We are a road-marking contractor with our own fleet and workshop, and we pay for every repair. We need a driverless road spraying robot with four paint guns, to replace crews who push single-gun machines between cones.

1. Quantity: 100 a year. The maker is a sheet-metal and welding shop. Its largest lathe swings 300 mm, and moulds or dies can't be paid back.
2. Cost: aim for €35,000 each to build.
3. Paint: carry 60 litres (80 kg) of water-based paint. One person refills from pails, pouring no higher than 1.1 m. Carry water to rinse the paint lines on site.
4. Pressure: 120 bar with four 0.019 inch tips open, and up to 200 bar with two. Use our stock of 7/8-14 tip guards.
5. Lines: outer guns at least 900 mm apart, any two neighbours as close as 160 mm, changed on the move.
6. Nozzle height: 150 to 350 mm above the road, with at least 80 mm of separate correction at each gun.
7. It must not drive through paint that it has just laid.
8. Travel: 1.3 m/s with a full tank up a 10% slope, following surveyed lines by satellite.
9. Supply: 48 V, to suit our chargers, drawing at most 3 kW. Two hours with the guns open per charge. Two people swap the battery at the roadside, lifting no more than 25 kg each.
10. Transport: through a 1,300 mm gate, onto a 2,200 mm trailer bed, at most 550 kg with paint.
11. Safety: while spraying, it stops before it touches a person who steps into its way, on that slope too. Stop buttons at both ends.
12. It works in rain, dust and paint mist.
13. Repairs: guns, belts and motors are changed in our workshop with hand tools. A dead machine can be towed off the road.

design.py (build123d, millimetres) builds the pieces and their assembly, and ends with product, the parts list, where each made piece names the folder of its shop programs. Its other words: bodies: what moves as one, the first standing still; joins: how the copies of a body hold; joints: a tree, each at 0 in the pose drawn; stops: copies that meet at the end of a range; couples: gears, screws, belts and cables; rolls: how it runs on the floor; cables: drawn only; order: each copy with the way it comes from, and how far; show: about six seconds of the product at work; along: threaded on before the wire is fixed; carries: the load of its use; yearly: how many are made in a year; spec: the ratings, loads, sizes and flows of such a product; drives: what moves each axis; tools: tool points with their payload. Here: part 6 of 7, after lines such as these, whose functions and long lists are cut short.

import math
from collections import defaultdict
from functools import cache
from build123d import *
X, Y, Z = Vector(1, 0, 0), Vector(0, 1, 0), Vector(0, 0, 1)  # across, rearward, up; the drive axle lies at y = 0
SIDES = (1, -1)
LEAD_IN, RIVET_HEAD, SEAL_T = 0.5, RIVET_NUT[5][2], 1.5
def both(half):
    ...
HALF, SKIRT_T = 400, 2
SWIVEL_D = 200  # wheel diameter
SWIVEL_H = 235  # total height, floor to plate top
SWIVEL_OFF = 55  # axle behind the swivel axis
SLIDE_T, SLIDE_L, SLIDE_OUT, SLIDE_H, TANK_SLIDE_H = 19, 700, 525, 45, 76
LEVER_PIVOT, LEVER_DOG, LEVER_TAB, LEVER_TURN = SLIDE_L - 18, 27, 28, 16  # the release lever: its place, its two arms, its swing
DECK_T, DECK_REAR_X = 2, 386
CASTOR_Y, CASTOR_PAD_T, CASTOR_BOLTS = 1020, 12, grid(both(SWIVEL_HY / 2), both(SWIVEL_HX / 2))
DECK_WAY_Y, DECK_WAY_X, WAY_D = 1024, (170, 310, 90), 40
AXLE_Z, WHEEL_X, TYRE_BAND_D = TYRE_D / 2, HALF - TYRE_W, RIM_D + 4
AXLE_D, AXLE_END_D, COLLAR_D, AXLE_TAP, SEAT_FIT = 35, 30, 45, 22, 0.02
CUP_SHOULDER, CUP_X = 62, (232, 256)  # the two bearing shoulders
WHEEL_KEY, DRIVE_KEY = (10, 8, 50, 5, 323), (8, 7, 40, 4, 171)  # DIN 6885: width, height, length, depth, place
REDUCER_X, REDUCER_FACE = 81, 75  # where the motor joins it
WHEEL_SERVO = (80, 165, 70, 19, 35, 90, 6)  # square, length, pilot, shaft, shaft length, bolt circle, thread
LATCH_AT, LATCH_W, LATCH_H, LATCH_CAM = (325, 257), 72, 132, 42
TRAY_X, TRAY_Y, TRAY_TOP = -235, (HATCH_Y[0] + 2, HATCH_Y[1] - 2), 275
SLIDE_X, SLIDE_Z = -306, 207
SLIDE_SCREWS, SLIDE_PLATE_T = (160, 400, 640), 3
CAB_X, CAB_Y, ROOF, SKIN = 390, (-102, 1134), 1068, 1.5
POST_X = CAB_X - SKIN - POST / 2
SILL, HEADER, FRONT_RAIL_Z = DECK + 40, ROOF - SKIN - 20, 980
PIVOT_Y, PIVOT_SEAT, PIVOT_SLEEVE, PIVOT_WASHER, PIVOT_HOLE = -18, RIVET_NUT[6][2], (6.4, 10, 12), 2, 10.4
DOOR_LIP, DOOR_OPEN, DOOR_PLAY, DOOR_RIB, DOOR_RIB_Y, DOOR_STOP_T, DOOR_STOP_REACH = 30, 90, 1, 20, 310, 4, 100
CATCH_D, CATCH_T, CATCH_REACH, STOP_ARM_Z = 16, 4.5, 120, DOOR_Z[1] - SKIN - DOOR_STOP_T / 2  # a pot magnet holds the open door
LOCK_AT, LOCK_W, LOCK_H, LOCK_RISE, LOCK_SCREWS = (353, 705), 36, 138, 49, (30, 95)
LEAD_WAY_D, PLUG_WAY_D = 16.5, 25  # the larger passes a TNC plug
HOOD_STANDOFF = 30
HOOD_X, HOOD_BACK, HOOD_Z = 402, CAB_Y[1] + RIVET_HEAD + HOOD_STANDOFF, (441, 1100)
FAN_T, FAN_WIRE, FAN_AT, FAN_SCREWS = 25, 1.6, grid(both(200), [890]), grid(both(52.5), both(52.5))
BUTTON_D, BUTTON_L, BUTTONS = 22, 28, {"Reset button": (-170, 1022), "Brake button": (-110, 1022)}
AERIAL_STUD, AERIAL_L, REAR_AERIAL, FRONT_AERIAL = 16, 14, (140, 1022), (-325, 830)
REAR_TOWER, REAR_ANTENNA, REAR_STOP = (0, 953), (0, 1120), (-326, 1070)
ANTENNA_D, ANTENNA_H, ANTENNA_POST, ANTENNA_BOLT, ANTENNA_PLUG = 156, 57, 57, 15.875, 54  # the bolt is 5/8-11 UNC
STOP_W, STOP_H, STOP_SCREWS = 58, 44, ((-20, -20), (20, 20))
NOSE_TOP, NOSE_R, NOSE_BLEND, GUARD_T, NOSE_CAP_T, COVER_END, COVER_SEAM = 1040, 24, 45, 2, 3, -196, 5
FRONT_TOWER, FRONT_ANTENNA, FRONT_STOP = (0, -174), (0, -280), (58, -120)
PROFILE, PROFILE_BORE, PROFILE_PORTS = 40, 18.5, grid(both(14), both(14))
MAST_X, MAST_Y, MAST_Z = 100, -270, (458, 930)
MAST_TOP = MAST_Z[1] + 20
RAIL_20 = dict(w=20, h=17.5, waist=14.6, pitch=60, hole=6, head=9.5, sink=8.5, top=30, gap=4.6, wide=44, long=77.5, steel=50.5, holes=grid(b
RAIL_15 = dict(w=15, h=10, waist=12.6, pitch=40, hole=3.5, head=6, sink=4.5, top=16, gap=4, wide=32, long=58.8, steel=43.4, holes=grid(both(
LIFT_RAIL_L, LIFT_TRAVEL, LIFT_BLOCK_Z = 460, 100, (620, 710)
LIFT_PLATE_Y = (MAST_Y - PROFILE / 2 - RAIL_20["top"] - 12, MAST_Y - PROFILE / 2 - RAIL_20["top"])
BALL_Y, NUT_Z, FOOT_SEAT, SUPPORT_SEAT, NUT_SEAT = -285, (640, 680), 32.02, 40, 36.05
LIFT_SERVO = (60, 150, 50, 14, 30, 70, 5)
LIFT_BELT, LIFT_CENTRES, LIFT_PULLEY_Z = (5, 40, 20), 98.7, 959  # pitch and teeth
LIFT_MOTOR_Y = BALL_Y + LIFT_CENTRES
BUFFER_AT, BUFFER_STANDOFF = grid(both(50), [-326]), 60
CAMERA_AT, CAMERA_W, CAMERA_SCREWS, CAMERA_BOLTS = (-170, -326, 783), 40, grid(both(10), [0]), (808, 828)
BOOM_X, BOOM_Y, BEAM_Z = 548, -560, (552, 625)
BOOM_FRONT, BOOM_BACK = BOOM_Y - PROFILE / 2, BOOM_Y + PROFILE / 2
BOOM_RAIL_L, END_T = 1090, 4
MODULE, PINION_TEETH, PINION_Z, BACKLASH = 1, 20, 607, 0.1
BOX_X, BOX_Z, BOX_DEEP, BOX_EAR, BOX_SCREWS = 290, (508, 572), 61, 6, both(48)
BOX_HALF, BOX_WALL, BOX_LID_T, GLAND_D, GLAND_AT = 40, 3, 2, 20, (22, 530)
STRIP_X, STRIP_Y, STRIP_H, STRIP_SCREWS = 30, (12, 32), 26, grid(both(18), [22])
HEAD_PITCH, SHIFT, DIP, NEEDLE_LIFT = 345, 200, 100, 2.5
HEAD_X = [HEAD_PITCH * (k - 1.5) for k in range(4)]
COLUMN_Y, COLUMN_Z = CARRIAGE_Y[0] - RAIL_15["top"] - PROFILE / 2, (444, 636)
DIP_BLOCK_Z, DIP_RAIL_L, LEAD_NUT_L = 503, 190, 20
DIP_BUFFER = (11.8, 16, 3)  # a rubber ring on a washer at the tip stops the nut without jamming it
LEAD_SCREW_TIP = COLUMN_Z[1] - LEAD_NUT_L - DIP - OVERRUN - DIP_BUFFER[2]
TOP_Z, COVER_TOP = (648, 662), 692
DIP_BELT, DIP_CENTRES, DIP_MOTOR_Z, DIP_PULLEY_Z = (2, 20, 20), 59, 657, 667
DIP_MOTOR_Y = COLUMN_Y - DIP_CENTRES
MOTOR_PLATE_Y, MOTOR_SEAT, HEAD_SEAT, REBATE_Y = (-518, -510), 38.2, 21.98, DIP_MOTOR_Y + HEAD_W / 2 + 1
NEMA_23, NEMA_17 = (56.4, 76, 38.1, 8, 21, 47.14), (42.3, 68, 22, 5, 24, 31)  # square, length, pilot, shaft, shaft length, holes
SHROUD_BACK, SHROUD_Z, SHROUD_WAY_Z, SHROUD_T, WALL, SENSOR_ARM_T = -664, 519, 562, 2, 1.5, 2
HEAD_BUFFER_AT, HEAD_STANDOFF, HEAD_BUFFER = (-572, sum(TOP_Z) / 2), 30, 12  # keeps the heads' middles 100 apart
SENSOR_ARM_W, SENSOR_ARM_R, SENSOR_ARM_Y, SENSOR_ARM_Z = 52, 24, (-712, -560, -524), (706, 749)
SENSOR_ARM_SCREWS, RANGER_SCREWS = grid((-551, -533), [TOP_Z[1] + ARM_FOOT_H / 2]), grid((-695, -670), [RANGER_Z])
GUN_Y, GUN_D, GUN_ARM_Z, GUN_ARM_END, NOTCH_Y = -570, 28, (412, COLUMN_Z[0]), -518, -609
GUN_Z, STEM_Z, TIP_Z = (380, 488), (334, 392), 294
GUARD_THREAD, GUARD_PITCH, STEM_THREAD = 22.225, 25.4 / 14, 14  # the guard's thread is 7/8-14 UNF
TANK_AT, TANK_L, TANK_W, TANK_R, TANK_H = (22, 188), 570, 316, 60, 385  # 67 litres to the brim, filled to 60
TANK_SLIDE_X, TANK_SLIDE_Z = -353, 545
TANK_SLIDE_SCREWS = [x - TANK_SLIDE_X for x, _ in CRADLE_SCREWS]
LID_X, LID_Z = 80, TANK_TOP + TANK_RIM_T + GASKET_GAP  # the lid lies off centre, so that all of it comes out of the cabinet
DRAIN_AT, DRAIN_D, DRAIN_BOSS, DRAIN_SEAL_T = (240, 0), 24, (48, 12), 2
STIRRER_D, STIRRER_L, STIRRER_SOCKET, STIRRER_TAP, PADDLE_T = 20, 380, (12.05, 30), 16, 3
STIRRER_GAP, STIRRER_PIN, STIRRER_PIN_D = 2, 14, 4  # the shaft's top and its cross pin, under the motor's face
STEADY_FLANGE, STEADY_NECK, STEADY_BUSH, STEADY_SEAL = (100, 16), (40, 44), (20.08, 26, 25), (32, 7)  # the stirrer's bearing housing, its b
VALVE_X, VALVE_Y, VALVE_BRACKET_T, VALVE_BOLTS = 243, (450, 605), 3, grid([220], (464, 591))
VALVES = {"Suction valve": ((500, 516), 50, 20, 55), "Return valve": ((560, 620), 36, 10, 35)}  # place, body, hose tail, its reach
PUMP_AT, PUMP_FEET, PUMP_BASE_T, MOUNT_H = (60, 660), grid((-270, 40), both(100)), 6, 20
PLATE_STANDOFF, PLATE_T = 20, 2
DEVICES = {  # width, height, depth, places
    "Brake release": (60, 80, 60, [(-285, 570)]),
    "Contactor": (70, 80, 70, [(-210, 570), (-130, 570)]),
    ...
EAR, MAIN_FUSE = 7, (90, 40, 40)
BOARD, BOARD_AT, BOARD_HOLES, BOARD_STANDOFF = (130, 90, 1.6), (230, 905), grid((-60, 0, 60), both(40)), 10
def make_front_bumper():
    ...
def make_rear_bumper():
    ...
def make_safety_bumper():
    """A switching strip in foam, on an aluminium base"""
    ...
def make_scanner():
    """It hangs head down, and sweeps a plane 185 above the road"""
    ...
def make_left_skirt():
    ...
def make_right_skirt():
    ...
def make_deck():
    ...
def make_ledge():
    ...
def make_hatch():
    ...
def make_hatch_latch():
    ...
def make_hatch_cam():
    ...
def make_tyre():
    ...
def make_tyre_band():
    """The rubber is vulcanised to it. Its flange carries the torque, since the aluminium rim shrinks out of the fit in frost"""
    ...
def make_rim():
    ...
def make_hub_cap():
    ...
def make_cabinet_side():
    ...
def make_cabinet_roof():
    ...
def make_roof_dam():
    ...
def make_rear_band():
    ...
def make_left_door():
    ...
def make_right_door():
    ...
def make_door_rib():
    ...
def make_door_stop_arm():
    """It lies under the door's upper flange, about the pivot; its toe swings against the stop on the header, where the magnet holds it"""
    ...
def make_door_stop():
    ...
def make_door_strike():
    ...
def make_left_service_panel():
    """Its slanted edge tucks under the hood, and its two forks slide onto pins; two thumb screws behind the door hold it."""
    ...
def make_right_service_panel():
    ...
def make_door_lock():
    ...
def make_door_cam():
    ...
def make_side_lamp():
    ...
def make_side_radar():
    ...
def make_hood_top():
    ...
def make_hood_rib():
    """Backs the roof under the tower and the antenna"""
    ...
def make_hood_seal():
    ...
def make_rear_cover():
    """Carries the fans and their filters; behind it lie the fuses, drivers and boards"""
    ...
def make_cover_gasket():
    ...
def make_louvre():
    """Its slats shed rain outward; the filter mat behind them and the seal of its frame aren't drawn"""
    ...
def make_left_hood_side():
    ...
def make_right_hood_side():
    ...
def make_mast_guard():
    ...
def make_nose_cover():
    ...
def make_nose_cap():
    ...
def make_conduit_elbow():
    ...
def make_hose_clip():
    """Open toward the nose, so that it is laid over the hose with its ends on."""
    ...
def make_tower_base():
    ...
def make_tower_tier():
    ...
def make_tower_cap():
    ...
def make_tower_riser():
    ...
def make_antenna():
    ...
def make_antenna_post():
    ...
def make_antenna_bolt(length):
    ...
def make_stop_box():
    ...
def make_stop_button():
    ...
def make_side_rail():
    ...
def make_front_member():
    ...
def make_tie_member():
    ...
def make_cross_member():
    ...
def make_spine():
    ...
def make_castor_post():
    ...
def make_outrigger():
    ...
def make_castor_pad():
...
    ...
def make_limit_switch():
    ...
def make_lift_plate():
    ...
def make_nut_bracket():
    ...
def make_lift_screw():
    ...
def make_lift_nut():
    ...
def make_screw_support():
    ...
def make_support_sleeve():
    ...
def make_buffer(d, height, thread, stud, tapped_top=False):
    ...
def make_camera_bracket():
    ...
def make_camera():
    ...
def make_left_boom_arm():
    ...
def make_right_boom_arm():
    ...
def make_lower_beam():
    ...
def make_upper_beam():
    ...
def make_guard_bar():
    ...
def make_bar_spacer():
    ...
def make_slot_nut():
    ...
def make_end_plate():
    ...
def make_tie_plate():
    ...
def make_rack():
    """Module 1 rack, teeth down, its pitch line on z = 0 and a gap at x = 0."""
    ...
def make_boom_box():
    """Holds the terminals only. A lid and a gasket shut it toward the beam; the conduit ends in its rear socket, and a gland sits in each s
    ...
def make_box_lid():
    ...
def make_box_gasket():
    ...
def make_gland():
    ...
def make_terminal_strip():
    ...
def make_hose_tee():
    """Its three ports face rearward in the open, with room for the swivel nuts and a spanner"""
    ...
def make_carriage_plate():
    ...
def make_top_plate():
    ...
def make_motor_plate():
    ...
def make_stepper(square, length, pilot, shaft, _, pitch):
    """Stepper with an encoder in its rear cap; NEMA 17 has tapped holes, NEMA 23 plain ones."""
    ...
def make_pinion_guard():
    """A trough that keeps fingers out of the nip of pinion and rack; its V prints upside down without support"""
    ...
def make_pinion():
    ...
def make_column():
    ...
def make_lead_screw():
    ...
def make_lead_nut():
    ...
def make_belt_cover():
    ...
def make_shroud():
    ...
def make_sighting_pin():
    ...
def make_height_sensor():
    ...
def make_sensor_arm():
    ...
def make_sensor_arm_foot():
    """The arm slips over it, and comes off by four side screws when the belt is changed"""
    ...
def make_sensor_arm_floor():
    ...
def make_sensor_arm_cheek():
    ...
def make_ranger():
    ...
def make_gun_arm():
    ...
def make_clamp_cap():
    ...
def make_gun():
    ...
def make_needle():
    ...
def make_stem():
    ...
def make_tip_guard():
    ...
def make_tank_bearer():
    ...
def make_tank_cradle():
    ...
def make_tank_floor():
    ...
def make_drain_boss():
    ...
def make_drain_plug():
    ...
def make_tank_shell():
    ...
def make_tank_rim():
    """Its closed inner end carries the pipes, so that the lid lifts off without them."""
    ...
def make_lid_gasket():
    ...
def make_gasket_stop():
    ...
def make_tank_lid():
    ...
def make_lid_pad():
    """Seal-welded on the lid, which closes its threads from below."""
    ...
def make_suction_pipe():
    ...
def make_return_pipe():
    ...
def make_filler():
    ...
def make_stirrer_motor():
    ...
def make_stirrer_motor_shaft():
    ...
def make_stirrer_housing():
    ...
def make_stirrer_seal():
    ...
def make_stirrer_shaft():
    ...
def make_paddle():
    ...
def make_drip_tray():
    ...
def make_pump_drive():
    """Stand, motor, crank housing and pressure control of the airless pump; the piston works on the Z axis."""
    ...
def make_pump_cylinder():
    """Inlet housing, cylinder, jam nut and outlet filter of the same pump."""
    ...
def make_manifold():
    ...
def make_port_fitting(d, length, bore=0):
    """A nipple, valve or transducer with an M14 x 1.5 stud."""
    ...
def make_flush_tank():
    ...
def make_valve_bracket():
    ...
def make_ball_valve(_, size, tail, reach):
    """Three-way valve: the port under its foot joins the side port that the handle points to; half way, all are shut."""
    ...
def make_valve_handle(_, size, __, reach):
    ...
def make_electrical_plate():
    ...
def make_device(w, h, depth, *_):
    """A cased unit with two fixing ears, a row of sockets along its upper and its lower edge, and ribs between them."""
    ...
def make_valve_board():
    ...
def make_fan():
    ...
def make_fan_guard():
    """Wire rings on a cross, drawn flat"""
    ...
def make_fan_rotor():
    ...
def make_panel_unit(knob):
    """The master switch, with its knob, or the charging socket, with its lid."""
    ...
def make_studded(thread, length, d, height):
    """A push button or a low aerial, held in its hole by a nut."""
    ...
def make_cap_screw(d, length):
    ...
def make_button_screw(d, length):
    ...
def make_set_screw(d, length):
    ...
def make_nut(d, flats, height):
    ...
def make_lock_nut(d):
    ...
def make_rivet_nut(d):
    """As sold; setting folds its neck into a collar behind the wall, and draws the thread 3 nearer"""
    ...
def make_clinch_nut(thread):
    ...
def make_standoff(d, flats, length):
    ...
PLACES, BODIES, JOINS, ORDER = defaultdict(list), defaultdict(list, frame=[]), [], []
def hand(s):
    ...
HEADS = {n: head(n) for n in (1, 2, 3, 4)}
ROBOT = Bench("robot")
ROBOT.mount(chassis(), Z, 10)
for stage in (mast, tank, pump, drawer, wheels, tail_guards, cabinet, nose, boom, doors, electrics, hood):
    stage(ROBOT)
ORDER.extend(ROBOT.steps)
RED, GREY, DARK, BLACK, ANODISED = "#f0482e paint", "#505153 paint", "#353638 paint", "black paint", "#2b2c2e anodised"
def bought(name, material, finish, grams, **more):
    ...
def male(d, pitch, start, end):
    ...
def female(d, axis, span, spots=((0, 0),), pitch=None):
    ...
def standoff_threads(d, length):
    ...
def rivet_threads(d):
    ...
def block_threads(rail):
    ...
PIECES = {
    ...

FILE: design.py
    "Deck grommet": bought("rubber grommet for hole 40, sheet 2", "rubber", "black rubber", 5, flexible=True),
    "Plate grommet": bought("quick-fit rubber grommet for hole 40, sheet 3", "rubber", "black rubber", 5, flexible=True),
    "Roof grommet": bought("quick-fit rubber membrane grommet for hole 25, sheet 1.5", "rubber", "black rubber", 3, flexible=True),
    "Arm grommet": bought("quick-fit rubber grommet for hole 16.5, sheet 2", "rubber", "black rubber", 1.5, flexible=True),
    "Cap grommet": bought("quick-fit rubber membrane grommet for hole 25, sheet 3", "rubber", "black rubber", 3, flexible=True),
    "Pivot sleeve": bought("spacer sleeve 10 x 6.4 x 12", "zinc steel", "zinc steel", 4.4),
    "Rivet nut M5": bought("blind rivet nut M5, flat head, sheet 0.5-3, steel", "zinc steel", "zinc steel", 2, threads=rivet_threads(5)),
    "Rivet nut M6": bought("blind rivet nut M6, flat head, sheet 0.5-3, steel", "zinc steel", "zinc steel", 4.3, threads=rivet_threads(6)),
    "Stop washer": bought("large washer ISO7093 M5, 15 x 1", "zinc steel", "zinc steel", 1.2),
    "Stop buffer": bought("rubber washer 12 x 16 x 3, NBR 70", "rubber", "black rubber", 0.4),
    "Head buffer": bought("rubber stop buffer 10 x 12, stud M4", "rubber on a steel plate", "black rubber", 3, threads=male(4, 0.7, 0, -6)),

    "Head standoff": bought("hexagon standoff M4 x 30, male and female", "steel", "blackened steel", 9, threads=standoff_threads(4, HEAD_STANDOFF)),
    "Sighting pin": bought("weld pin ISO13918 UT 5 x 30", "mild steel", DARK, 4.7),
    "Buffer standoff": bought("hexagon standoff M6 x 60, male and female", "brass", "brass", 43, threads=standoff_threads(6, BUFFER_STANDOFF)),
    "Plate standoff": bought("hexagon standoff M5 x 20, male and female", "zinc steel", "zinc steel", 8, threads=standoff_threads(5, PLATE_STANDOFF)),
    "Hood standoff": bought("hexagon standoff M5 x 30, male and female", "zinc steel", "zinc steel", 12, threads=standoff_threads(5, HOOD_STANDOFF)),
    "Board standoff": bought("hexagon standoff M3 x 10, male and female", "brass", "brass", 2, threads=standoff_threads(3, BOARD_STANDOFF)),
    "Main fuse": bought("fuse 150 A 80 V in its holder", "cased electronics", "black plastic", 150),
    "Branch fuses": bought("fuse block 80 V with a 15 A and a 40 A fuse", "cased electronics", "black plastic", 90),
    "Contactor": bought("contactor 48 V 200 A, breaks 1000 A, with precharge and mirror contact, 24 V coil", "cased electronics", "black plastic", 550),
    "Bus block": bought("fused distribution terminal block 48 V 160 A", "cased electronics", "grey plastic", 450),
    "Converter": bought("DC converter 48 V to 24 V 350 W", "cased electronics", "aluminium", 800),
    "Servo driver": bought("servo driver 48 V, 25 A, 60 A peak, CAN, brake output, safe torque off", "cased electronics", "black paint", 750),
    "Stepper driver": bought("four-axis closed-loop stepper driver 48 V 4 x 4 A, CAN", "cased electronics", "black paint", 700),
    "Computer": bought("fanless control computer 24 V 25 W with CAN and RS-485", "cased electronics", "aluminium", 1300),
    "Satellite receiver": bought("two-antenna RTK receiver with inertial unit, 24 V 4 W", "cased electronics", "blue paint", 350),
    "Safety relay": bought("configurable safety relay 24 V, six two-channel inputs, six safe outputs, 8 A contacts", "cased electronics", "yellow plastic", 520),
    "Radio": bought("remote control receiver 24 V 2 W with stop output and two aerial sockets", "cased electronics", "grey plastic", 150),
    "Brake release": bought("brake release unit 24 V 2 A with its own NiMH battery and charger", "cased electronics", "grey plastic", 600),
    "Aerial": bought("low-profile radio aerial 48 x 24, stud M16 x 1.5, with its seal", "ASA", "black plastic", 50, threads=male(AERIAL_STUD, 1.5, 0, -AERIAL_L)),
    "Aerial nut": bought("lock nut M16 x 1.5, thin", "brass", "nickel", 5, threads=female(AERIAL_STUD, Z, (0, 4), pitch=1.5)),
    "Reset button": bought("push button 22 mm, IP67, blue, 24 V", "PA6", "blue plastic", 25, threads=male(BUTTON_D, 1, 0, -15)),
    "Brake button": bought("key push button 22 mm, IP67, black, 24 V", "PA6", "black plastic", 40, threads=male(BUTTON_D, 1, 0, -15)),
    "Button nut": bought("lock nut M22 x 1, thin", "brass", "nickel", 8, threads=female(BUTTON_D, Z, (0, 4), pitch=1)),
    "Lift rail": bought("profile rail 20, 460 long, with two standard carriages", "bearing steel", "blackened steel", 1020),
    "Lift block": bought("profile rail 20, 460 long, with two standard carriages", "bearing steel", "blackened steel", 300, threads=block_threads(RAIL_20)),
    "Boom rail": bought("profile rail miniature 15, 1090 long, with four long carriages", "bearing steel", "blackened steel", 1155),
    "Shift block": bought("profile rail miniature 15, 1090 long, with four long carriages", "bearing steel", "blackened steel", 92, threads=block_threads(RAIL_15)),
    "Gun rail": bought("profile rail and carriage miniature 15, long, 190 long", "bearing steel", "blackened steel", 200),
    "Gun block": bought("profile rail and carriage miniature 15, long, 190 long", "bearing steel", "blackened steel", 92, threads=block_threads(RAIL_15)),
    "Lift screw": bought("lead screw Tr20 x 2, thread 455 long, with a flanged bronze nut, ends machined", "stainless steel", "rolled steel", 1110, threads=male(15, 1, MAST_TOP - 2, LIFT_PULLEY_Z)),
    "Lift nut": bought("lead screw Tr20 x 2, thread 455 long, with a flanged bronze nut, ends machined", "bronze", "bronze", 410),
    "Screw support": bought("ball screw support FK15 with paired angular contact bearings", "steel", "blackened steel", 300),
    "Support sleeve": bought("ball screw support FK15 with paired angular contact bearings", "bearing steel", "ground steel", 90),
    "Screw pulley": bought("timing pulley HTD 5M, 40 teeth, 9 mm belt, bore 12", "aluminium", "aluminium", 110, threads=female(4, X, (6, 14), [(0, 4.5)])),
    "Motor pulley": bought("timing pulley HTD 5M, 20 teeth, 9 mm belt, bore 14", "aluminium", "aluminium", 30, threads=female(4, X, (7, 14), [(0, 4.5)])),
    "Head pulley": bought("timing pulley GT2, 20 teeth, 6 mm belt, bore 5", "aluminium", "aluminium", 6, threads=female(3, X, (2.5, 8), [(0, 3.5)])),
    "Lift belt": bought("timing belt HTD 5M, 9 wide, endless, 350 long", "rubber", "black rubber", 12, flexible=True),
    "Head belt": bought("timing belt round-tooth 2 mm, 6 wide, endless, 158 long, 79 teeth", "rubber", "black rubber", 1.2, flexible=True),
    "Limit switch": bought("inductive proximity sensor M12, 24 V, 4 mm on all metals, with its nut", "brass", "nickel", 30, threads=male(12, 1, 0, -10)),
    "Camera": bought("line camera 24 V 3 W with lens", "aluminium", "black paint", 180, threads=female(4, Z, (0, -6), CAMERA_SCREWS)),
    "Tower base": bought("LED signal tower 50 mm, three tiers, folding foot, 24 V 5 W", "ABS", "black plastic", 190),
    "Green tier": bought("LED signal tower 50 mm, three tiers, folding foot, 24 V 5 W", "PC", "#a6f0bd plastic", 45),
    "Amber tier": bought("LED signal tower 50 mm, three tiers, folding foot, 24 V 5 W", "PC", "#e2c380 plastic", 45),
    "Red tier": bought("LED signal tower 50 mm, three tiers, folding foot, 24 V 5 W", "PC", "#f5202a plastic", 45),
    "Tower cap": bought("LED signal tower 50 mm, three tiers, folding foot, 24 V 5 W", "ABS", "black plastic", 8),
    "Antenna": bought("GNSS survey antenna 156 mm, 5/8-11 socket", "ASA", "#303133 plastic", 400, threads=female(ANTENNA_BOLT, Z, (0, 24), pitch=25.4 / 11)),
    "Antenna bolt": bought("low head socket screw 5/8-11 x 1 inch", "zinc steel", "zinc steel", 58, threads=male(ANTENNA_BOLT, 25.4 / 11, 0, -25.4)),
    "Long antenna bolt": bought("low head socket screw 5/8-11 x 3 inch", "zinc steel", "zinc steel", 132, threads=male(ANTENNA_BOLT, 25.4 / 11, -38, -76)),
    "Stop box": bought("emergency stop button in a guard box 58 x 58, 2 NC, 24 V", "PC", "#f5d800 plastic", 90, threads=female(4, Z, (0, 11), STOP_SCREWS)),
    "Stop button": bought("emergency stop button in a guard box 58 x 58, 2 NC, 24 V", "PC", "#b0121a plastic", 20),
    "Conduit elbow": bought("flanged conduit elbow for 34 mm conduit", "PA6", "black plastic", 70),
    "Lead screw": bought("lead screw Tr12 x 2 with a square-flanged bronze nut, ends machined", "stainless steel", "rolled steel", 120, threads=male(8, 1.25, TOP_Z[1], DIP_PULLEY_Z) + female(5, Z, (LEAD_SCREW_TIP, LEAD_SCREW_TIP + 10))),
    "Lead nut": bought("lead screw Tr12 x 2 with a square-flanged bronze nut, ends machined", "bronze", "bronze", 90),
    "Head bearing outer": bought("double-row angular contact bearing 30/8-2RS, 8 x 22 x 11", "bearing steel", "ground steel", 14),
    "Head bearing inner": bought("double-row angular contact bearing 30/8-2RS, 8 x 22 x 11", "bearing steel", "ground steel", 6),
    "Height sensor": bought("ultrasonic distance sensor M30, 24 V 1 W", "PBT", "black plastic", 130, threads=male(30, 1.5, 0, 16)),
    "Sensor nut": bought("sensor nut M30 x 1.5", "brass", "nickel", 16, threads=female(30, Z, (0, 5), pitch=1.5)),
    "Ranger": bought("laser distance sensor 24 V 1 W", "ABS", "black plastic", 60, threads=female(3, X, (SENSOR_ARM_W / 2 - WALL, SENSOR_ARM_W / 2 - WALL - 6), RANGER_SCREWS)),
    "Gun": bought("automatic airless spray gun 250 bar with solenoid actuator 24 V 20 W, shut by a spring", "stainless steel", "#333436 paint", 750, threads=female(14, Z, (GUN_Z[0], STEM_Z[1] + 1))),
    "Needle": bought("automatic airless spray gun 250 bar with solenoid actuator 24 V 20 W, shut by a spring", "stainless steel", "stainless steel", 10),
    "Tip guard": bought("tip guard 7/8-14 with reversible 0.019 inch carbide tip and its seal", "stainless steel and nylon", "black plastic", 70, threads=female(GUARD_THREAD, Z, (STEM_Z[0], STEM_Z[0] + 11), pitch=GUARD_PITCH)),
    "Terminal strip": bought("plug-in terminal strip, three decks, 48 poles, 60 V 8 A", "PA66", "green plastic", 45, threads=female(3, Z, (BOX_Z[1] - 3, BOX_Z[1] - 12), STRIP_SCREWS)),
    "Hose tee": bought("distributor block 3/8 to 2 x 1/4 inch with fixing tab, 350 bar", "stainless steel", "blackened steel", 290),
    "Cable gland": bought("cable gland M20 x 1.5 with a multi-hole insert, IP68", "PA6", "black plastic", 10, threads=male(GLAND_D, 1.5, 0, -9)),
    "Gland nut": bought("lock nut M20 x 1.5, thin", "brass", "nickel", 6, threads=female(GLAND_D, Z, (0, 4), pitch=1.5)),
    "Rack": bought("gear rack module 1, 15 x 15 x 498, drilled", "steel C45", "blackened steel", 800),
    "Slot nut": bought("sliding slot nut M5, slot 8", "zinc steel", "zinc steel", 8, threads=female(5, Z, (0, 4.5))),
    "Fan": bought("axial fan 120 x 120 x 25 with brushless motor, 24 V 4 W", "PBT", "black plastic", 100),
    "Fan rotor": bought("axial fan 120 x 120 x 25 with brushless motor, 24 V 4 W", "PBT", "dark grey plastic", 70),
    "Fan guard": bought("wire finger guard 120", "steel", "chrome", 32),
    "Louvre": bought("louvred air filter 130 x 130 with mat and seal, IP54", "ASA", "black plastic", 90),
    "Master switch": bought("battery master switch 48 V 200 A", "PA6", "red plastic", 200),
    "Charging socket": bought("charging socket 58 V 30 A with lid", "PA6", "black plastic", 120),
    "Button screw M3x6": {"bought": "ISO7380 M3x6"},
    "Button screw M3x8": {"bought": "ISO7380 M3x8"},
    "Button screw M3x10": {"bought": "ISO7380 M3x10"},
    "Button screw M4x6": {"bought": "ISO7380 M4x6"},
    "Button screw M4x8": {"bought": "ISO7380 M4x8"},
    "Button screw M4x10": {"bought": "ISO7380 M4x10"},
    "Button screw M4x12": {"bought": "ISO7380 M4x12"},
    "Button screw M4x16": {"bought": "ISO7380 M4x16"},
    "Button screw M4x35": {"bought": "ISO7380 M4x35"},
    "Button screw M4x40": {"bought": "ISO7380 M4x40"},
    "Button screw M5x8": {"bought": "ISO7380 M5x8"},
    "Button screw M5x10": {"bought": "ISO7380 M5x10"},
    "Button screw M5x12": {"bought": "ISO7380 M5x12"},
    "Button screw M5x16": {"bought": "ISO7380 M5x16"},
    "Button screw M6x30": {"bought": "ISO7380 M6x30"},
    "Button screw M8x16": {"bought": "ISO7380 M8x16"},
    "Button screw M10x25": {"bought": "ISO7380 M10x25"},
    "Cap screw M3x8": {"bought": "ISO4762 M3x8"},
    "Cap screw M3x12": {"bought": "ISO4762 M3x12"},
    "Cap screw M4x12": {"bought": "ISO4762 M4x12"},
    "Cap screw M4x20": {"bought": "ISO4762 M4x20"},
    "Cap screw M4x25": {"bought": "ISO4762 M4x25"},
    "Cap screw M4x45": {"bought": "ISO4762 M4x45"},
    "Cap screw M5x12": {"bought": "ISO4762 M5x12"},
    "Cap screw M5x16": {"bought": "ISO4762 M5x16"},
    "Cap screw M5x20": {"bought": "ISO4762 M5x20"},
    "Cap screw M5x25": {"bought": "ISO4762 M5x25"},
    "Cap screw M5x30": {"bought": "ISO4762 M5x30"},
    "Cap screw M5x40": {"bought": "ISO4762 M5x40"},
    "Cap screw M6x10": {"bought": "ISO4762 M6x10"},
    "Cap screw M6x12": {"bought": "ISO4762 M6x12"},
    "Cap screw M6x16": {"bought": "ISO4762 M6x16"},
    "Cap screw M6x20": {"bought": "ISO4762 M6x20"},
    "Cap screw M6x50": {"bought": "ISO4762 M6x50"},
    "Cap screw M8x12": {"bought": "ISO4762 M8x12"},
    "Cap screw M8x16": {"bought": "ISO4762 M8x16"},
    "Cap screw M8x25": {"bought": "ISO4762 M8x25"},
    "Cap screw M8x30": {"bought": "ISO4762 M8x30"},
    "Cap screw M8x35": {"bought": "ISO4762 M8x35"},
    "Cap screw M8x100": {"bought": "ISO4762 M8x100"},
    "Cap screw M10x16": {"bought": "ISO4762 M10x16"},
    "Clinch nut M3": {"bought": "CLINCH M3"},
    "Clinch nut M4": {"bought": "CLINCH M4"},
    "Clinch nut M5": {"bought": "CLINCH M5"},
    "Clinch nut M6": {"bought": "CLINCH M6"},
    "Foot bearing inner": {"bought": "BEARING 6002"},
    "Foot bearing outer": {"bought": "BEARING 6002"},
    "Lock nut M4": {"bought": "ISO10511 M4"},
    "Lock nut M5": {"bought": "ISO7040 M5"},
    "Lock nut M8": {"bought": "ISO7040 M8"},
    "Pivot washer": {"bought": "NYLON M10"},
    "Set screw M3x5": {"bought": "ISO4026 M3x5"},
    "Set screw M4x4": {"bought": "ISO4026 M4x4"},
    "Set screw M4x8": {"bought": "ISO4026 M4x8"},
    "Stainless button screw M5x8": {"bought": "ISO7380 M5x8", "material": "stainless steel A2", "finish": "stainless steel"},
    "Stainless cap screw M5x25": {"bought": "ISO4762 M5x25", "material": "stainless steel A2", "finish": "stainless steel"},
    "Stainless cap screw M6x10": {"bought": "ISO4762 M6x10", "material": "stainless steel A2", "finish": "stainless steel"},
    "Stainless cap screw M8x16": {"bought": "ISO4762 M8x16", "material": "stainless steel A2", "finish": "stainless steel"},
    "Thin nut M8": {"bought": "ISO4035 M8"},
    "Thumb screw M5x16": bought("knurled thumb screw DIN 464 M5 x 16", "stainless steel", "stainless steel", 16, threads=male(5, 0.8, 0, -16)),
    "Thumb screw M6x12": bought("knurled thumb screw DIN 464 M6 x 12", "stainless steel", "stainless steel", 28, threads=male(6, 1, 0, -12)),
    "Washer M3": {"bought": "ISO7089 M3"},
    "Washer M4": {"bought": "ISO7089 M4"},
}

# ---------------------------------------------------------------- axes and drives


def joint(name, kind, parent, child, point, axis, span=None, **more):
    return {"name": name, "type": kind, "on": parent, "moves": child, "at": point, "axis": axis, **({"range": span} if span else {}), **more}


def drive(name, motor, n, rated, peak, speed, **more):
    return {"joint": name, "by": [f"{motor}-{n}", f"{motor} shaft-{n}"], "rated": rated, "peak": peak, "speed": speed, **more}


def couple(follows, driver, pair, **more):
    return {"follows": follows, "drive": driver, "between": pair, **more}


def each(name, *values):
    return {f"{name} {n}": value for n, value in enumerate(values, 1)}


# The pump's piston, the dump and relief valves, the push buttons and the master switch move inside bought units, and have no joints here
JOINTS = [
    joint("castor swivel", "hinge", "frame", "castor fork", (0, CASTOR_Y, SWIVEL_H - 18), Z),
    joint("castor wheel", "hinge", "castor fork", "castor wheel", (0, CASTOR_Y + SWIVEL_OFF, SWIVEL_D / 2), X),
    joint("lift", "slide", "frame", "boom", (0, LIFT_PLATE_Y[1], sum(LIFT_BLOCK_Z) / 2), Z, both(LIFT_TRAVEL)),
    joint("lift screw", "hinge", "frame", "lift screw", (0, BALL_Y, MAST_Z[1]), Z),
    joint("lift rotor", "hinge", "frame", "lift rotor", (0, LIFT_MOTOR_Y, MAST_TOP), Z),
    joint("tank", "slide", "frame", "tank", (0, TANK_AT[1], TANK_SLIDE_Z), X, (0, SLIDE_OUT), after={"left lock": 90, "left door": DOOR_OPEN, **each("tank lever", LEVER_TURN, LEVER_TURN)}),
    joint("stirrer", "hinge", "tank", "stirrer", (*TANK_AT, LID_Z), Z),
    *[joint(name.lower(), "hinge", "frame", name.lower(), (VALVE_X + size, *centre), -X, (0, 90), holds_by=[f"{name}-1", f"{name} handle-1"]) for name, (centre, size, *_) in VALVES.items()],
    joint("drawer", "slide", "frame", "drawer", (0, sum(TRAY_Y) / 2, SLIDE_Z), X, (0, SLIDE_OUT), after={"hatch latch": 90, **each("drawer lever", LEVER_TURN, LEVER_TURN)}),
    joint("hatch latch", "hinge", "drawer", "hatch cam", (HALF, LATCH_AT[0], LATCH_AT[1] + LATCH_CAM), -X, (0, 90), holds_by=["Hatch latch-1", "Hatch cam-1"]),
]
for kind, parent in (("Slide", "drawer"), ("Tank slide", "tank")):
    for n, place in enumerate(PLACES[f"{kind} lever"], 1):
        lever = f"{parent} lever {n}"
        JOINTS.append(joint(lever, "hinge", parent, lever, (place * Pos(0, 0, 12)).position, Y, (0, LEVER_TURN), holds_by=[f"{kind} runner-{n}", f"{kind} lever-{n}"]))
COUPLES = [
    couple("lift screw", "lift", ["Lift screw-1", "Lift nut-1"], ratio=-360 / 2, unit=True),
    couple("lift rotor", "lift screw", ["Motor pulley-1", "Screw pulley-1"], belt="Lift belt-1"),
]
# Ratings are estimates from motor and gearing: wheels 2.4 N m x 40 x 0.9; lift 1.27 N m x 2 on a 2 mm lead at 20%, limited by
# the driver; shift half of 1.2 N m on a 10 mm radius; height half of 0.25 N m at 1500 rpm, on a 2 mm lead at 25%.
DRIVES = [drive("lift", "Lift motor", 1, 1500, 2800, 30, brake=True), drive("stirrer", "Stirrer motor", 1, 5, 10, 360)]
for n, s in enumerate(SIDES, 1):
    side = hand(s)
    JOINTS += [
        joint(f"{side} wheel", "hinge", "frame", f"{side} wheel", (s * sum(CUP_X) / 2, 0, AXLE_Z), X),
        joint(f"{side} rotor", "hinge", "frame", f"{side} rotor", (s * REDUCER_X, REDUCER_FACE, AXLE_Z), Y),
        joint(f"{side} door", "hinge", "frame", f"{side} door", (s * POST_X, PIVOT_Y, SILL), Z * -s, (0, DOOR_OPEN), after={f"{side} lock": 90}, holds_by="hand"),
        joint(f"{side} lock", "hinge", f"{side} door", f"{side} cam", (s * CAB_X, *LOCK_AT), -X, (0, 90), holds_by=[f"Door lock-{n}", f"Door cam-{n}"]),
    ]
    COUPLES.append(couple(f"{side} rotor", f"{side} wheel", [f"Reducer input-{n}", f"Reducer output-{n}"], ratio=40 * s, unit=True))
    DRIVES.append(drive(f"{side} wheel", "Wheel motor", n, 85, 200, 450, brake=True))
for n, place in enumerate(PLACES["Fan"], 1):
    JOINTS.append(joint(f"fan {n}", "hinge", "frame", f"fan {n}", (place * Pos(0, 0, FAN_T / 2)).position, Y))
    DRIVES.append({"joint": f"fan {n}", "by": [f"Fan-{n}", f"Fan rotor-{n}"], "rated": 0.01, "peak": 0.02, "speed": 13800})
for n, (name, spot, z) in enumerate((("front stop", FRONT_STOP, NOSE_TOP + NOSE_CAP_T), ("rear stop", REAR_STOP, HOOD_Z[1])), 1):
    JOINTS.append(joint(name, "slide", "frame", name, (*spot, z + 12), -Z, (0, 4), holds_by=[f"Stop box-{n}", f"Stop button-{n}"]))
# The ranges of neighbouring heads overlap: the controller keeps them apart, and a buffer meets first, at 100. The tie plate stops the inner heads in mesh.
for n, (x, span) in enumerate(zip(HEAD_X, ((0, SHIFT), both(SHIFT / 2), both(SHIFT / 2), (-SHIFT, 0))), 1):
    JOINTS += [
        joint(f"shift {n}", "slide", "boom", f"carriage {n}", (x, BOOM_FRONT, sum(BEAM_Z) / 2), X, span),
        joint(f"pinion {n}", "hinge", f"carriage {n}", f"pinion {n}", (x, MOTOR_PLATE_Y[1], PINION_Z), Y),
        joint(f"height {n}", "slide", f"carriage {n}", f"gun {n}", (x, COLUMN_Y + PROFILE / 2, DIP_BLOCK_Z), Z, (-DIP, 0)),
        joint(f"screw {n}", "hinge", f"carriage {n}", f"screw {n}", (x, COLUMN_Y, sum(TOP_Z) / 2), Z),
        joint(f"rotor {n}", "hinge", f"carriage {n}", f"rotor {n}", (x, DIP_MOTOR_Y, DIP_MOTOR_Z), Z),
        joint(f"valve {n}", "slide", f"gun {n}", f"needle {n}", (x, GUN_Y, sum(GUN_Z) / 2), Z, (0, NEEDLE_LIFT)),
    ]
    COUPLES += [
        couple(f"pinion {n}", f"shift {n}", [f"Pinion-{n}", f"Rack-{1 + (x < 0)}"], ratio=-math.degrees(2 / (MODULE * PINION_TEETH))),
        couple(f"screw {n}", f"height {n}", [f"Lead screw-{n}", f"Lead nut-{n}"], ratio=-360 / 2, unit=True),
        couple(f"rotor {n}", f"screw {n}", [f"Head pulley-{2 * n}", f"Head pulley-{2 * n - 1}"], belt=f"Head belt-{n}"),
    ]
    DRIVES += [
        drive(f"shift {n}", "Shift motor", n, 60, 110, 100),
        drive(f"height {n}", "Height motor", n, 100, 200, 50),
        {"joint": f"valve {n}", "by": [f"Gun-{n}", f"Needle-{n}"], "rated": 60, "peak": 80, "speed": 60},
    ]


def copies(name, piece):
    return [place * piece for place in PLACES[name]]


if __name__ == "__main__":
    assembly = Compound(children=[
        *copies("Front member", make_front_member()),  # Front member
        *copies("Side rail", make_side_rail()),  # Side rail
        *copies("Cross member", make_cross_member()),  # Cross member
        *copies("Tie member", make_tie_member()),  # Tie member
        *copies("Spine", make_spine()),  # Spine
        *copies("Castor post", make_castor_post()),  # Castor post
        *copies("Outrigger", make_outrigger()),  # Outrigger
        *copies("Castor pad", make_castor_pad()),  # Castor pad
        *copies("Castor web", make_castor_web()),  # Castor web
        *copies("Axle plate", make_axle_plate()),  # Axle plate
        *copies("Slide plate", make_slide_plate()),  # Slide plate
        *copies("Ledge", make_ledge()),  # Ledge
        *copies("Deck", make_deck()),  # Deck
        *copies("Left skirt", make_left_skirt()),  # Left skirt
        *copies("Right skirt", make_right_skirt()),  # Right skirt
        *copies("Front bumper", make_front_bumper()),  # Front bumper
        *copies("Rear bumper", make_rear_bumper()),  # Rear bumper
        *copies("Battery tray", make_battery_tray()),  # Battery tray
        *copies("Hatch", make_hatch()),  # Hatch
        *copies("Axle", make_axle()),  # Axle
        *copies("Hub housing", make_hub_housing()),  # Hub housing
        *copies("Rim", make_rim()),  # Rim
        *copies("End washer", make_end_washer()),  # End washer
        *copies("Hub cap", make_hub_cap()),  # Hub cap
        *copies("Tank floor", make_tank_floor()),  # Tank floor
        *copies("Tank shell", make_tank_shell()),  # Tank shell
        *copies("Tank rim", make_tank_rim()),  # Tank rim
        *copies("Lid gasket", make_lid_gasket()),  # Lid gasket
        *copies("Tank lid", make_tank_lid()),  # Tank lid
        *copies("Suction pipe", make_suction_pipe()),  # Suction pipe
        *copies("Return pipe", make_return_pipe()),  # Return pipe
        *copies("Stirrer shaft", make_stirrer_shaft()),  # Stirrer shaft
        *copies("Paddle", make_paddle()),  # Paddle
        *copies("Drip tray", make_drip_tray()),  # Drip tray
        *copies("Manifold", make_manifold()),  # Manifold
        *copies("Front rail", make_front_rail()),  # Front rail
        *copies("Front post", make_front_post()),  # Front post
        *copies("Sill", make_sill()),  # Sill
        *copies("Post", make_post()),  # Post
        *copies("Header", make_header()),  # Header
        *copies("Roof bow", make_roof_bow()),  # Roof bow
        *copies("Cabinet roof", make_cabinet_roof()),  # Cabinet roof
        *copies("Cabinet side", make_cabinet_side()),  # Cabinet side
        *copies("Rear band", make_rear_band()),  # Rear band
        *copies("Left service panel", make_left_service_panel()),  # Left service panel
        *copies("Left door", make_left_door()),  # Left door
        *copies("Left hood side", make_left_hood_side()),  # Left hood side
        *copies("Left boom arm", make_left_boom_arm()),  # Left boom arm
        *copies("Right service panel", make_right_service_panel()),  # Right service panel
        *copies("Right door", make_right_door()),  # Right door
        *copies("Right hood side", make_right_hood_side()),  # Right hood side
        *copies("Right boom arm", make_right_boom_arm()),  # Right boom arm
        *copies("Hood top", make_hood_top()),  # Hood top
        *copies("Bulkhead", make_bulkhead()),  # Bulkhead
        *copies("Electrical plate", make_electrical_plate()),  # Electrical plate
        *copies("Valve board", make_valve_board()),  # Valve board
        *copies("Mast foot", make_mast_foot()),  # Mast foot
        *copies("Mast head", make_mast_head()),  # Mast head
        *copies("Mast post", make_mast_post()),  # Mast post
        *copies("Column", make_column()),  # Column
        *copies("Lower beam", make_lower_beam()),  # Lower beam
        *copies("Upper beam", make_upper_beam()),  # Upper beam
        *copies("Nut bracket", make_nut_bracket()),  # Nut bracket
        *copies("Lift plate", make_lift_plate()),  # Lift plate
        *copies("Mast brace", make_mast_brace()),  # Mast brace
        *copies("Mast stay", make_mast_stay()),  # Mast stay
        *copies("Camera bracket", make_camera_bracket()),  # Camera bracket
        *copies("Mast guard", make_mast_guard()),  # Mast guard
        *copies("Nose cap", make_nose_cap()),  # Nose cap
        *copies("Nose cover", make_nose_cover()),  # Nose cover
        *copies("Tower riser", make_tower_riser()),  # Tower riser
        *copies("Hose clip", make_hose_clip()),  # Hose clip
        *copies("Boom box", make_boom_box()),  # Boom box
        *copies("Belt cover", make_belt_cover()),  # Belt cover
        *copies("Shroud", make_shroud()),  # Shroud
        *copies("Sensor arm", make_sensor_arm()),  # Sensor arm
        *copies("Sensor arm cheek", make_sensor_arm_cheek()),  # Sensor arm cheek
        *copies("Sensor arm floor", make_sensor_arm_floor()),  # Sensor arm floor
        *copies("Antenna post", make_antenna_post()),  # Antenna post
        *copies("Gun arm", make_gun_arm()),  # Gun arm
        *copies("Clamp cap", make_clamp_cap()),  # Clamp cap
        *copies("Top plate", make_top_plate()),  # Top plate
        *copies("Carriage plate", make_carriage_plate()),  # Carriage plate
        *copies("Motor plate", make_motor_plate()),  # Motor plate
        *copies("Stem", make_stem()),  # Stem
        *copies("Pinion", make_pinion()),  # Pinion
        *copies("Tie plate", make_tie_plate()),  # Tie plate
        *copies("End plate", make_end_plate()),  # End plate
        *copies("Guard bar", make_guard_bar()),  # Guard bar
        *copies("Bar spacer", make_bar_spacer()),  # Bar spacer
        *copies("Gasket stop", make_gasket_stop()),  # Gasket stop
        *copies("Lid pad", make_lid_pad()),  # Lid pad
        *copies("Door rib", make_door_rib()),  # Door rib
        *copies("Door stop arm", make_door_stop_arm()),  # Door stop arm
        *copies("Door stop", make_door_stop()),  # Door stop
        *copies("Hood rib", make_hood_rib()),  # Hood rib
        *copies("Rear cover", make_rear_cover()),  # Rear cover
        *copies("Pinion guard", make_pinion_guard()),  # Pinion guard
        *copies("Belt guard", make_belt_guard()),  # Belt guard
        *copies("Sensor arm foot", make_sensor_arm_foot()),  # Sensor arm foot
        *copies("Slide gusset", make_slide_gusset()),  # Slide gusset
        *copies("Lashing lug", make_lashing_lug()),  # Lashing lug
        *copies("Scanner plate", make_scanner_plate()),  # Scanner plate
        *copies("Door strike", make_door_strike()),  # Door strike
        *copies("Roof dam", make_roof_dam()),  # Roof dam
        *copies("Hood seal", make_hood_seal()),  # Hood seal
        *copies("Cover gasket", make_cover_gasket()),  # Cover gasket
        *copies("Box lid", make_box_lid()),  # Box lid
        *copies("Box gasket", make_box_gasket()),  # Box gasket
        *copies("Tank bearer", make_tank_bearer()),  # Tank bearer
        *copies("Tank cradle", make_tank_cradle()),  # Tank cradle
        *copies("Drain boss", make_drain_boss()),  # Drain boss
        *copies("Stirrer housing", make_stirrer_housing()),  # Stirrer housing
        *copies("Valve bracket", make_valve_bracket()),  # Valve bracket
        *copies("Castor plate", make_swivel_plate()),  # Castor plate
        *copies("Castor fork", make_swivel_fork()),  # Castor fork
        *copies("Castor wheel", make_swivel_wheel()),  # Castor wheel
        *copies("Tyre", make_tyre()),  # Tyre
        *copies("Tyre band", make_tyre_band()),  # Tyre band
        *copies("Bearing cup", make_roller_outer_ring()),  # Bearing cup
        *copies("Bearing cone", make_roller_inner_ring()),  # Bearing cone
        *copies("Axle nut", make_slotted_nut(AXLE_D, 52, 8)),  # Axle nut
        *copies("Spindle nut", make_slotted_nut(15, 26, 8)),  # Spindle nut
        *copies("Shaft seal", make_shaft_seal()),  # Shaft seal
        *copies("Wheel key", make_key(*WHEEL_KEY)),  # Wheel key
        *copies("Drive key", make_key(*DRIVE_KEY)),  # Drive key
        *copies("Reducer", make_reducer()),  # Reducer
        *copies("Reducer output", make_reducer_output()),  # Reducer output
        *copies("Reducer input", make_reducer_input()),  # Reducer input
        *copies("Wheel motor", make_servo(*WHEEL_SERVO)),  # Wheel motor
        *copies("Wheel motor shaft", make_motor_shaft(*WHEEL_SERVO[3:5])),  # Wheel motor shaft
        *copies("Lift motor", make_servo(*LIFT_SERVO, plain=False)),  # Lift motor
        *copies("Lift motor shaft", make_motor_shaft(*LIFT_SERVO[3:5])),  # Lift motor shaft
        *copies("Shift motor", make_stepper(*NEMA_23)),  # Shift motor
        *copies("Shift motor shaft", make_motor_shaft(*NEMA_23[3:5])),  # Shift motor shaft
        *copies("Height motor", make_stepper(*NEMA_17)),  # Height motor
        *copies("Height motor shaft", make_motor_shaft(*NEMA_17[3:5])),  # Height motor shaft
        *copies("Hatch latch", make_hatch_latch()),  # Hatch latch
        *copies("Hatch cam", make_hatch_cam()),  # Hatch cam
        *copies("Door lock", make_door_lock()),  # Door lock
        *copies("Door cam", make_door_cam()),  # Door cam
        *copies("Door catch", make_buffer(CATCH_D, CATCH_T, 4, 4)),  # Door catch
        *copies("Slide track", make_slide_track(SLIDE_H, SLIDE_SCREWS)),  # Slide track
        *copies("Slide runner", make_slide_runner(SLIDE_H, SLIDE_SCREWS)),  # Slide runner
        *copies("Slide lever", make_slide_lever()),  # Slide lever
        *copies("Tank slide track", make_slide_track(TANK_SLIDE_H, TANK_SLIDE_SCREWS)),  # Tank slide track
        *copies("Tank slide runner", make_slide_runner(TANK_SLIDE_H, TANK_SLIDE_SCREWS)),  # Tank slide runner
        *copies("Tank slide lever", make_slide_lever()),  # Tank slide lever
        *copies("Battery", make_battery()),  # Battery
        *copies("Filler", make_filler()),  # Filler
        *copies("Stirrer motor", make_stirrer_motor()),  # Stirrer motor
        *copies("Stirrer motor shaft", make_stirrer_motor_shaft()),  # Stirrer motor shaft
        *copies("Stirrer bush", make_ring(STEADY_BUSH[0], STEADY_BUSH[1] + 0.05, STEADY_BUSH[2])),  # Stirrer bush
        *copies("Stirrer seal", make_stirrer_seal()),  # Stirrer seal
        *copies("Stirrer pin", make_ring(2.4, STIRRER_PIN_D + 0.04, STIRRER_D)),  # Stirrer pin
        *copies("Pump mount", make_buffer(30, MOUNT_H, 8, 20, True)),  # Pump mount
        *copies("Lift buffer", make_buffer(20, 30, 6, 10)),  # Lift buffer
        *copies("Pump drive", make_pump_drive()),  # Pump drive
        *copies("Pump cylinder", make_pump_cylinder()),  # Pump cylinder
        *copies("Bonded seal", make_ring(14.7, 22, SEAL_T)),  # Bonded seal
        *copies("Drain seal", make_ring(DRAIN_D + 0.7, 32, DRAIN_SEAL_T)),  # Drain seal
        *copies("Drain plug", make_drain_plug()),  # Drain plug
        *copies("Hose nipple", make_port_fitting(16, 28, 8)),  # Hose nipple
        *copies("Relief valve", make_port_fitting(22, 55)),  # Relief valve
        *copies("Dump valve", make_port_fitting(34, 80)),  # Dump valve
        *copies("Pressure transducer", make_port_fitting(21, 50)),  # Pressure transducer
        *copies("Flush tank", make_flush_tank()),  # Flush tank
        *copies("Suction valve", make_ball_valve(*VALVES["Suction valve"])),  # Suction valve
        *copies("Suction valve handle", make_valve_handle(*VALVES["Suction valve"])),  # Suction valve handle
        *copies("Return valve", make_ball_valve(*VALVES["Return valve"])),  # Return valve
        *copies("Return valve handle", make_valve_handle(*VALVES["Return valve"])),  # Return valve handle
        *copies("Side lamp", make_side_lamp()),  # Side lamp
        *copies("Side radar", make_side_radar()),  # Side radar
        *copies("Scanner", make_scanner()),  # Scanner
        *copies("Safety bumper", make_safety_bumper()),  # Safety bumper
        *copies("Wall grommet", make_grommet(WAY_D, SKIN)),  # Wall grommet

        *copies("Deck grommet", make_grommet(WAY_D, DECK_T)),  # Deck grommet
        *copies("Plate grommet", make_grommet(WAY_D, SLIDE_PLATE_T, quick_fit=True)),  # Plate grommet
        *copies("Roof grommet", make_grommet(PLUG_WAY_D, SKIN, quick_fit=True)),  # Roof grommet
        *copies("Arm grommet", make_grommet(LEAD_WAY_D, SENSOR_ARM_T, quick_fit=True)),  # Arm grommet
        *copies("Cap grommet", make_grommet(PLUG_WAY_D, NOSE_CAP_T, quick_fit=True)),  # Cap grommet
        *copies("Pivot sleeve", make_ring(*PIVOT_SLEEVE)),  # Pivot sleeve
        *copies("Rivet nut M5", make_rivet_nut(5)),  # Rivet nut M5
        *copies("Rivet nut M6", make_rivet_nut(6)),  # Rivet nut M6
        *copies("Stop washer", make_ring(5.3, 15, 1)),  # Stop washer
        *copies("Stop buffer", make_ring(*DIP_BUFFER)),  # Stop buffer
        *copies("Head buffer", make_buffer(10, HEAD_BUFFER, 4, 6)),  # Head buffer
        *copies("Head standoff", make_standoff(4, 7, HEAD_STANDOFF)),  # Head standoff
        *copies("Sighting pin", make_sighting_pin()),  # Sighting pin
        *copies("Buffer standoff", make_standoff(6, 10, BUFFER_STANDOFF)),  # Buffer standoff
        *copies("Plate standoff", make_standoff(5, 8, PLATE_STANDOFF)),  # Plate standoff
        *copies("Hood standoff", make_standoff(5, 8, HOOD_STANDOFF)),  # Hood standoff
        *copies("Board standoff", make_standoff(3, 5.5, BOARD_STANDOFF)),  # Board standoff
        *copies("Main fuse", make_device(*MAIN_FUSE)),  # Main fuse
        *copies("Branch fuses", make_device(*DEVICES["Branch fuses"])),  # Branch fuses
        *copies("Contactor", make_device(*DEVICES["Contactor"])),  # Contactor
        *copies("Bus block", make_device(*DEVICES["Bus block"])),  # Bus block
        *copies("Converter", make_device(*DEVICES["Converter"])),  # Converter
        *copies("Servo driver", make_device(*DEVICES["Servo driver"])),  # Servo driver
        *copies("Stepper driver", make_device(*DEVICES["Stepper driver"])),  # Stepper driver
        *copies("Computer", make_device(*DEVICES["Computer"])),  # Computer
        *copies("Satellite receiver", make_device(*DEVICES["Satellite receiver"])),  # Satellite receiver
        *copies("Safety relay", make_device(*DEVICES["Safety relay"])),  # Safety relay
        *copies("Radio", make_device(*DEVICES["Radio"])),  # Radio
        *copies("Brake release", make_device(*DEVICES["Brake release"])),  # Brake release
        *copies("Aerial", make_studded(AERIAL_STUD, AERIAL_L, 48, 24)),  # Aerial
        *copies("Aerial nut", make_nut(AERIAL_STUD, 20, 4)),  # Aerial nut
        *copies("Reset button", make_studded(BUTTON_D, BUTTON_L, 30, 9)),  # Reset button
        *copies("Brake button", make_studded(BUTTON_D, BUTTON_L, 30, 12)),  # Brake button
        *copies("Button nut", make_nut(BUTTON_D, 27, 4)),  # Button nut
        *copies("Lift rail", make_rail(RAIL_20, LIFT_RAIL_L)),  # Lift rail
        *copies("Lift block", make_rail_block(RAIL_20)),  # Lift block
        *copies("Boom rail", make_rail(RAIL_15, BOOM_RAIL_L)),  # Boom rail
        *copies("Shift block", make_rail_block(RAIL_15)),  # Shift block
        *copies("Gun rail", make_rail(RAIL_15, DIP_RAIL_L)),  # Gun rail
        *copies("Gun block", make_rail_block(RAIL_15)),  # Gun block
        *copies("Lift screw", make_lift_screw()),  # Lift screw
        *copies("Lift nut", make_lift_nut()),  # Lift nut
        *copies("Screw support", make_screw_support()),  # Screw support
        *copies("Support sleeve", make_support_sleeve()),  # Support sleeve
        *copies("Screw pulley", make_pulley(LIFT_BELT[0], LIFT_BELT[1], 12, 28)),  # Screw pulley
        *copies("Motor pulley", make_pulley(LIFT_BELT[0], LIFT_BELT[2], 14, 28)),  # Motor pulley
        *copies("Head pulley", make_pulley(*DIP_BELT[:2], 5, 16)),  # Head pulley
        *copies("Lift belt", make_belt(*LIFT_BELT, LIFT_CENTRES)),  # Lift belt
        *copies("Head belt", make_belt(*DIP_BELT, DIP_CENTRES)),  # Head belt
        *copies("Limit switch", make_limit_switch()),  # Limit switch
        *copies("Camera", make_camera()),  # Camera
        *copies("Tower base", make_tower_base()),  # Tower base
        *copies("Green tier", make_tower_tier()),  # Green tier
        *copies("Amber tier", make_tower_tier()),  # Amber tier
        *copies("Red tier", make_tower_tier()),  # Red tier
        *copies("Tower cap", make_tower_cap()),  # Tower cap
        *copies("Antenna", make_antenna()),  # Antenna
        *copies("Antenna bolt", make_antenna_bolt(25.4)),  # Antenna bolt
        *copies("Long antenna bolt", make_antenna_bolt(76)),  # Long antenna bolt
        *copies("Stop box", make_stop_box()),  # Stop box
        *copies("Stop button", make_stop_button()),  # Stop button
        *copies("Conduit elbow", make_conduit_elbow()),  # Conduit elbow
        *copies("Lead screw", make_lead_screw()),  # Lead screw
        *copies("Lead nut", make_lead_nut()),  # Lead nut
        *copies("Head bearing outer", make_ring(12.6, 22, 11)),  # Head bearing outer
        *copies("Head bearing inner", make_ring(8, 12.5, 11)),  # Head bearing inner
        *copies("Height sensor", make_height_sensor()),  # Height sensor
        *copies("Sensor nut", make_nut(30, 36, 5)),  # Sensor nut
        *copies("Ranger", make_ranger()),  # Ranger
        *copies("Gun", make_gun()),  # Gun
        *copies("Needle", make_needle()),  # Needle
        *copies("Tip guard", make_tip_guard()),  # Tip guard
        *copies("Terminal strip", make_terminal_strip()),  # Terminal strip
        *copies("Hose tee", make_hose_tee()),  # Hose tee
        *copies("Cable gland", make_gland()),  # Cable gland
        *copies("Gland nut", make_nut(GLAND_D, 24, 4)),  # Gland nut
        *copies("Rack", make_rack()),  # Rack
        *copies("Slot nut", make_slot_nut()),  # Slot nut
        *copies("Fan", make_fan()),  # Fan
        *copies("Fan rotor", make_fan_rotor()),  # Fan rotor
        *copies("Fan guard", make_fan_guard()),  # Fan guard
        *copies("Louvre", make_louvre()),  # Louvre
        *copies("Master switch", make_panel_unit(True)),  # Master switch
        *copies("Charging socket", make_panel_unit(False)),  # Charging socket
        *copies("Button screw M3x6", make_button_screw(3, 6)),  # Button screw M3x6
        *copies("Button screw M3x8", make_button_screw(3, 8)),  # Button screw M3x8
        *copies("Button screw M3x10", make_button_screw(3, 10)),  # Button screw M3x10
        *copies("Button screw M4x6", make_button_screw(4, 6)),  # Button screw M4x6
        *copies("Button screw M4x8", make_button_screw(4, 8)),  # Button screw M4x8
        *copies("Button screw M4x10", make_button_screw(4, 10)),  # Button screw M4x10
        *copies("Button screw M4x12", make_button_screw(4, 12)),  # Button screw M4x12
        *copies("Button screw M4x16", make_button_screw(4, 16)),  # Button screw M4x16
        *copies("Button screw M4x35", make_button_screw(4, 35)),  # Button screw M4x35
        *copies("Button screw M4x40", make_button_screw(4, 40)),  # Button screw M4x40
        *copies("Button screw M5x8", make_button_screw(5, 8)),  # Button screw M5x8
        *copies("Button screw M5x10", make_button_screw(5, 10)),  # Button screw M5x10
        *copies("Button screw M5x12", make_button_screw(5, 12)),  # Button screw M5x12
        *copies("Button screw M5x16", make_button_screw(5, 16)),  # Button screw M5x16
        *copies("Button screw M6x30", make_button_screw(6, 30)),  # Button screw M6x30
        *copies("Button screw M8x16", make_button_screw(8, 16)),  # Button screw M8x16
        *copies("Button screw M10x25", make_button_screw(10, 25)),  # Button screw M10x25
        *copies("Cap screw M3x8", make_cap_screw(3, 8)),  # Cap screw M3x8
        *copies("Cap screw M3x12", make_cap_screw(3, 12)),  # Cap screw M3x12
        *copies("Cap screw M4x12", make_cap_screw(4, 12)),  # Cap screw M4x12
        *copies("Cap screw M4x20", make_cap_screw(4, 20)),  # Cap screw M4x20
        *copies("Cap screw M4x25", make_cap_screw(4, 25)),  # Cap screw M4x25
        *copies("Cap screw M4x45", make_cap_screw(4, 45)),  # Cap screw M4x45
        *copies("Cap screw M5x12", make_cap_screw(5, 12)),  # Cap screw M5x12
        *copies("Cap screw M5x16", make_cap_screw(5, 16)),  # Cap screw M5x16
        *copies("Cap screw M5x20", make_cap_screw(5, 20)),  # Cap screw M5x20
        *copies("Cap screw M5x25", make_cap_screw(5, 25)),  # Cap screw M5x25
        *copies("Cap screw M5x30", make_cap_screw(5, 30)),  # Cap screw M5x30
        *copies("Cap screw M5x40", make_cap_screw(5, 40)),  # Cap screw M5x40
        *copies("Cap screw M6x10", make_cap_screw(6, 10)),  # Cap screw M6x10
        *copies("Cap screw M6x12", make_cap_screw(6, 12)),  # Cap screw M6x12
        *copies("Cap screw M6x16", make_cap_screw(6, 16)),  # Cap screw M6x16
        *copies("Cap screw M6x20", make_cap_screw(6, 20)),  # Cap screw M6x20
        *copies("Cap screw M6x50", make_cap_screw(6, 50)),  # Cap screw M6x50
        *copies("Cap screw M8x12", make_cap_screw(8, 12)),  # Cap screw M8x12
        *copies("Cap screw M8x16", make_cap_screw(8, 16)),  # Cap screw M8x16
        *copies("Cap screw M8x25", make_cap_screw(8, 25)),  # Cap screw M8x25
        *copies("Cap screw M8x30", make_cap_screw(8, 30)),  # Cap screw M8x30
        *copies("Cap screw M8x35", make_cap_screw(8, 35)),  # Cap screw M8x35
        *copies("Cap screw M8x100", make_cap_screw(8, 100)),  # Cap screw M8x100
        *copies("Cap screw M10x16", make_cap_screw(10, 16)),  # Cap screw M10x16
        *copies("Clinch nut M3", make_clinch_nut(3)),  # Clinch nut M3
        *copies("Clinch nut M4", make_clinch_nut(4)),  # Clinch nut M4
        *copies("Clinch nut M5", make_clinch_nut(5)),  # Clinch nut M5
        *copies("Clinch nut M6", make_clinch_nut(6)),  # Clinch nut M6
        *copies("Foot bearing inner", make_ring(15, 20.4, 9)),  # Foot bearing inner
        *copies("Foot bearing outer", make_ring(20.6, 32, 9)),  # Foot bearing outer
        *copies("Lock nut M4", make_lock_nut(4)),  # Lock nut M4
        *copies("Lock nut M5", make_lock_nut(5)),  # Lock nut M5
        *copies("Lock nut M8", make_lock_nut(8)),  # Lock nut M8
        *copies("Pivot washer", make_ring(10.5, 20, PIVOT_WASHER)),  # Pivot washer
        *copies("Set screw M3x5", make_set_screw(3, 5)),  # Set screw M3x5
        *copies("Set screw M4x4", make_set_screw(4, 4)),  # Set screw M4x4
        *copies("Set screw M4x8", make_set_screw(4, 8)),  # Set screw M4x8
        *copies("Stainless button screw M5x8", make_button_screw(5, 8)),  # Stainless button screw M5x8
        *copies("Stainless cap screw M5x25", make_cap_screw(5, 25)),  # Stainless cap screw M5x25
        *copies("Stainless cap screw M6x10", make_cap_screw(6, 10)),  # Stainless cap screw M6x10
        *copies("Stainless cap screw M8x16", make_cap_screw(8, 16)),  # Stainless cap screw M8x16
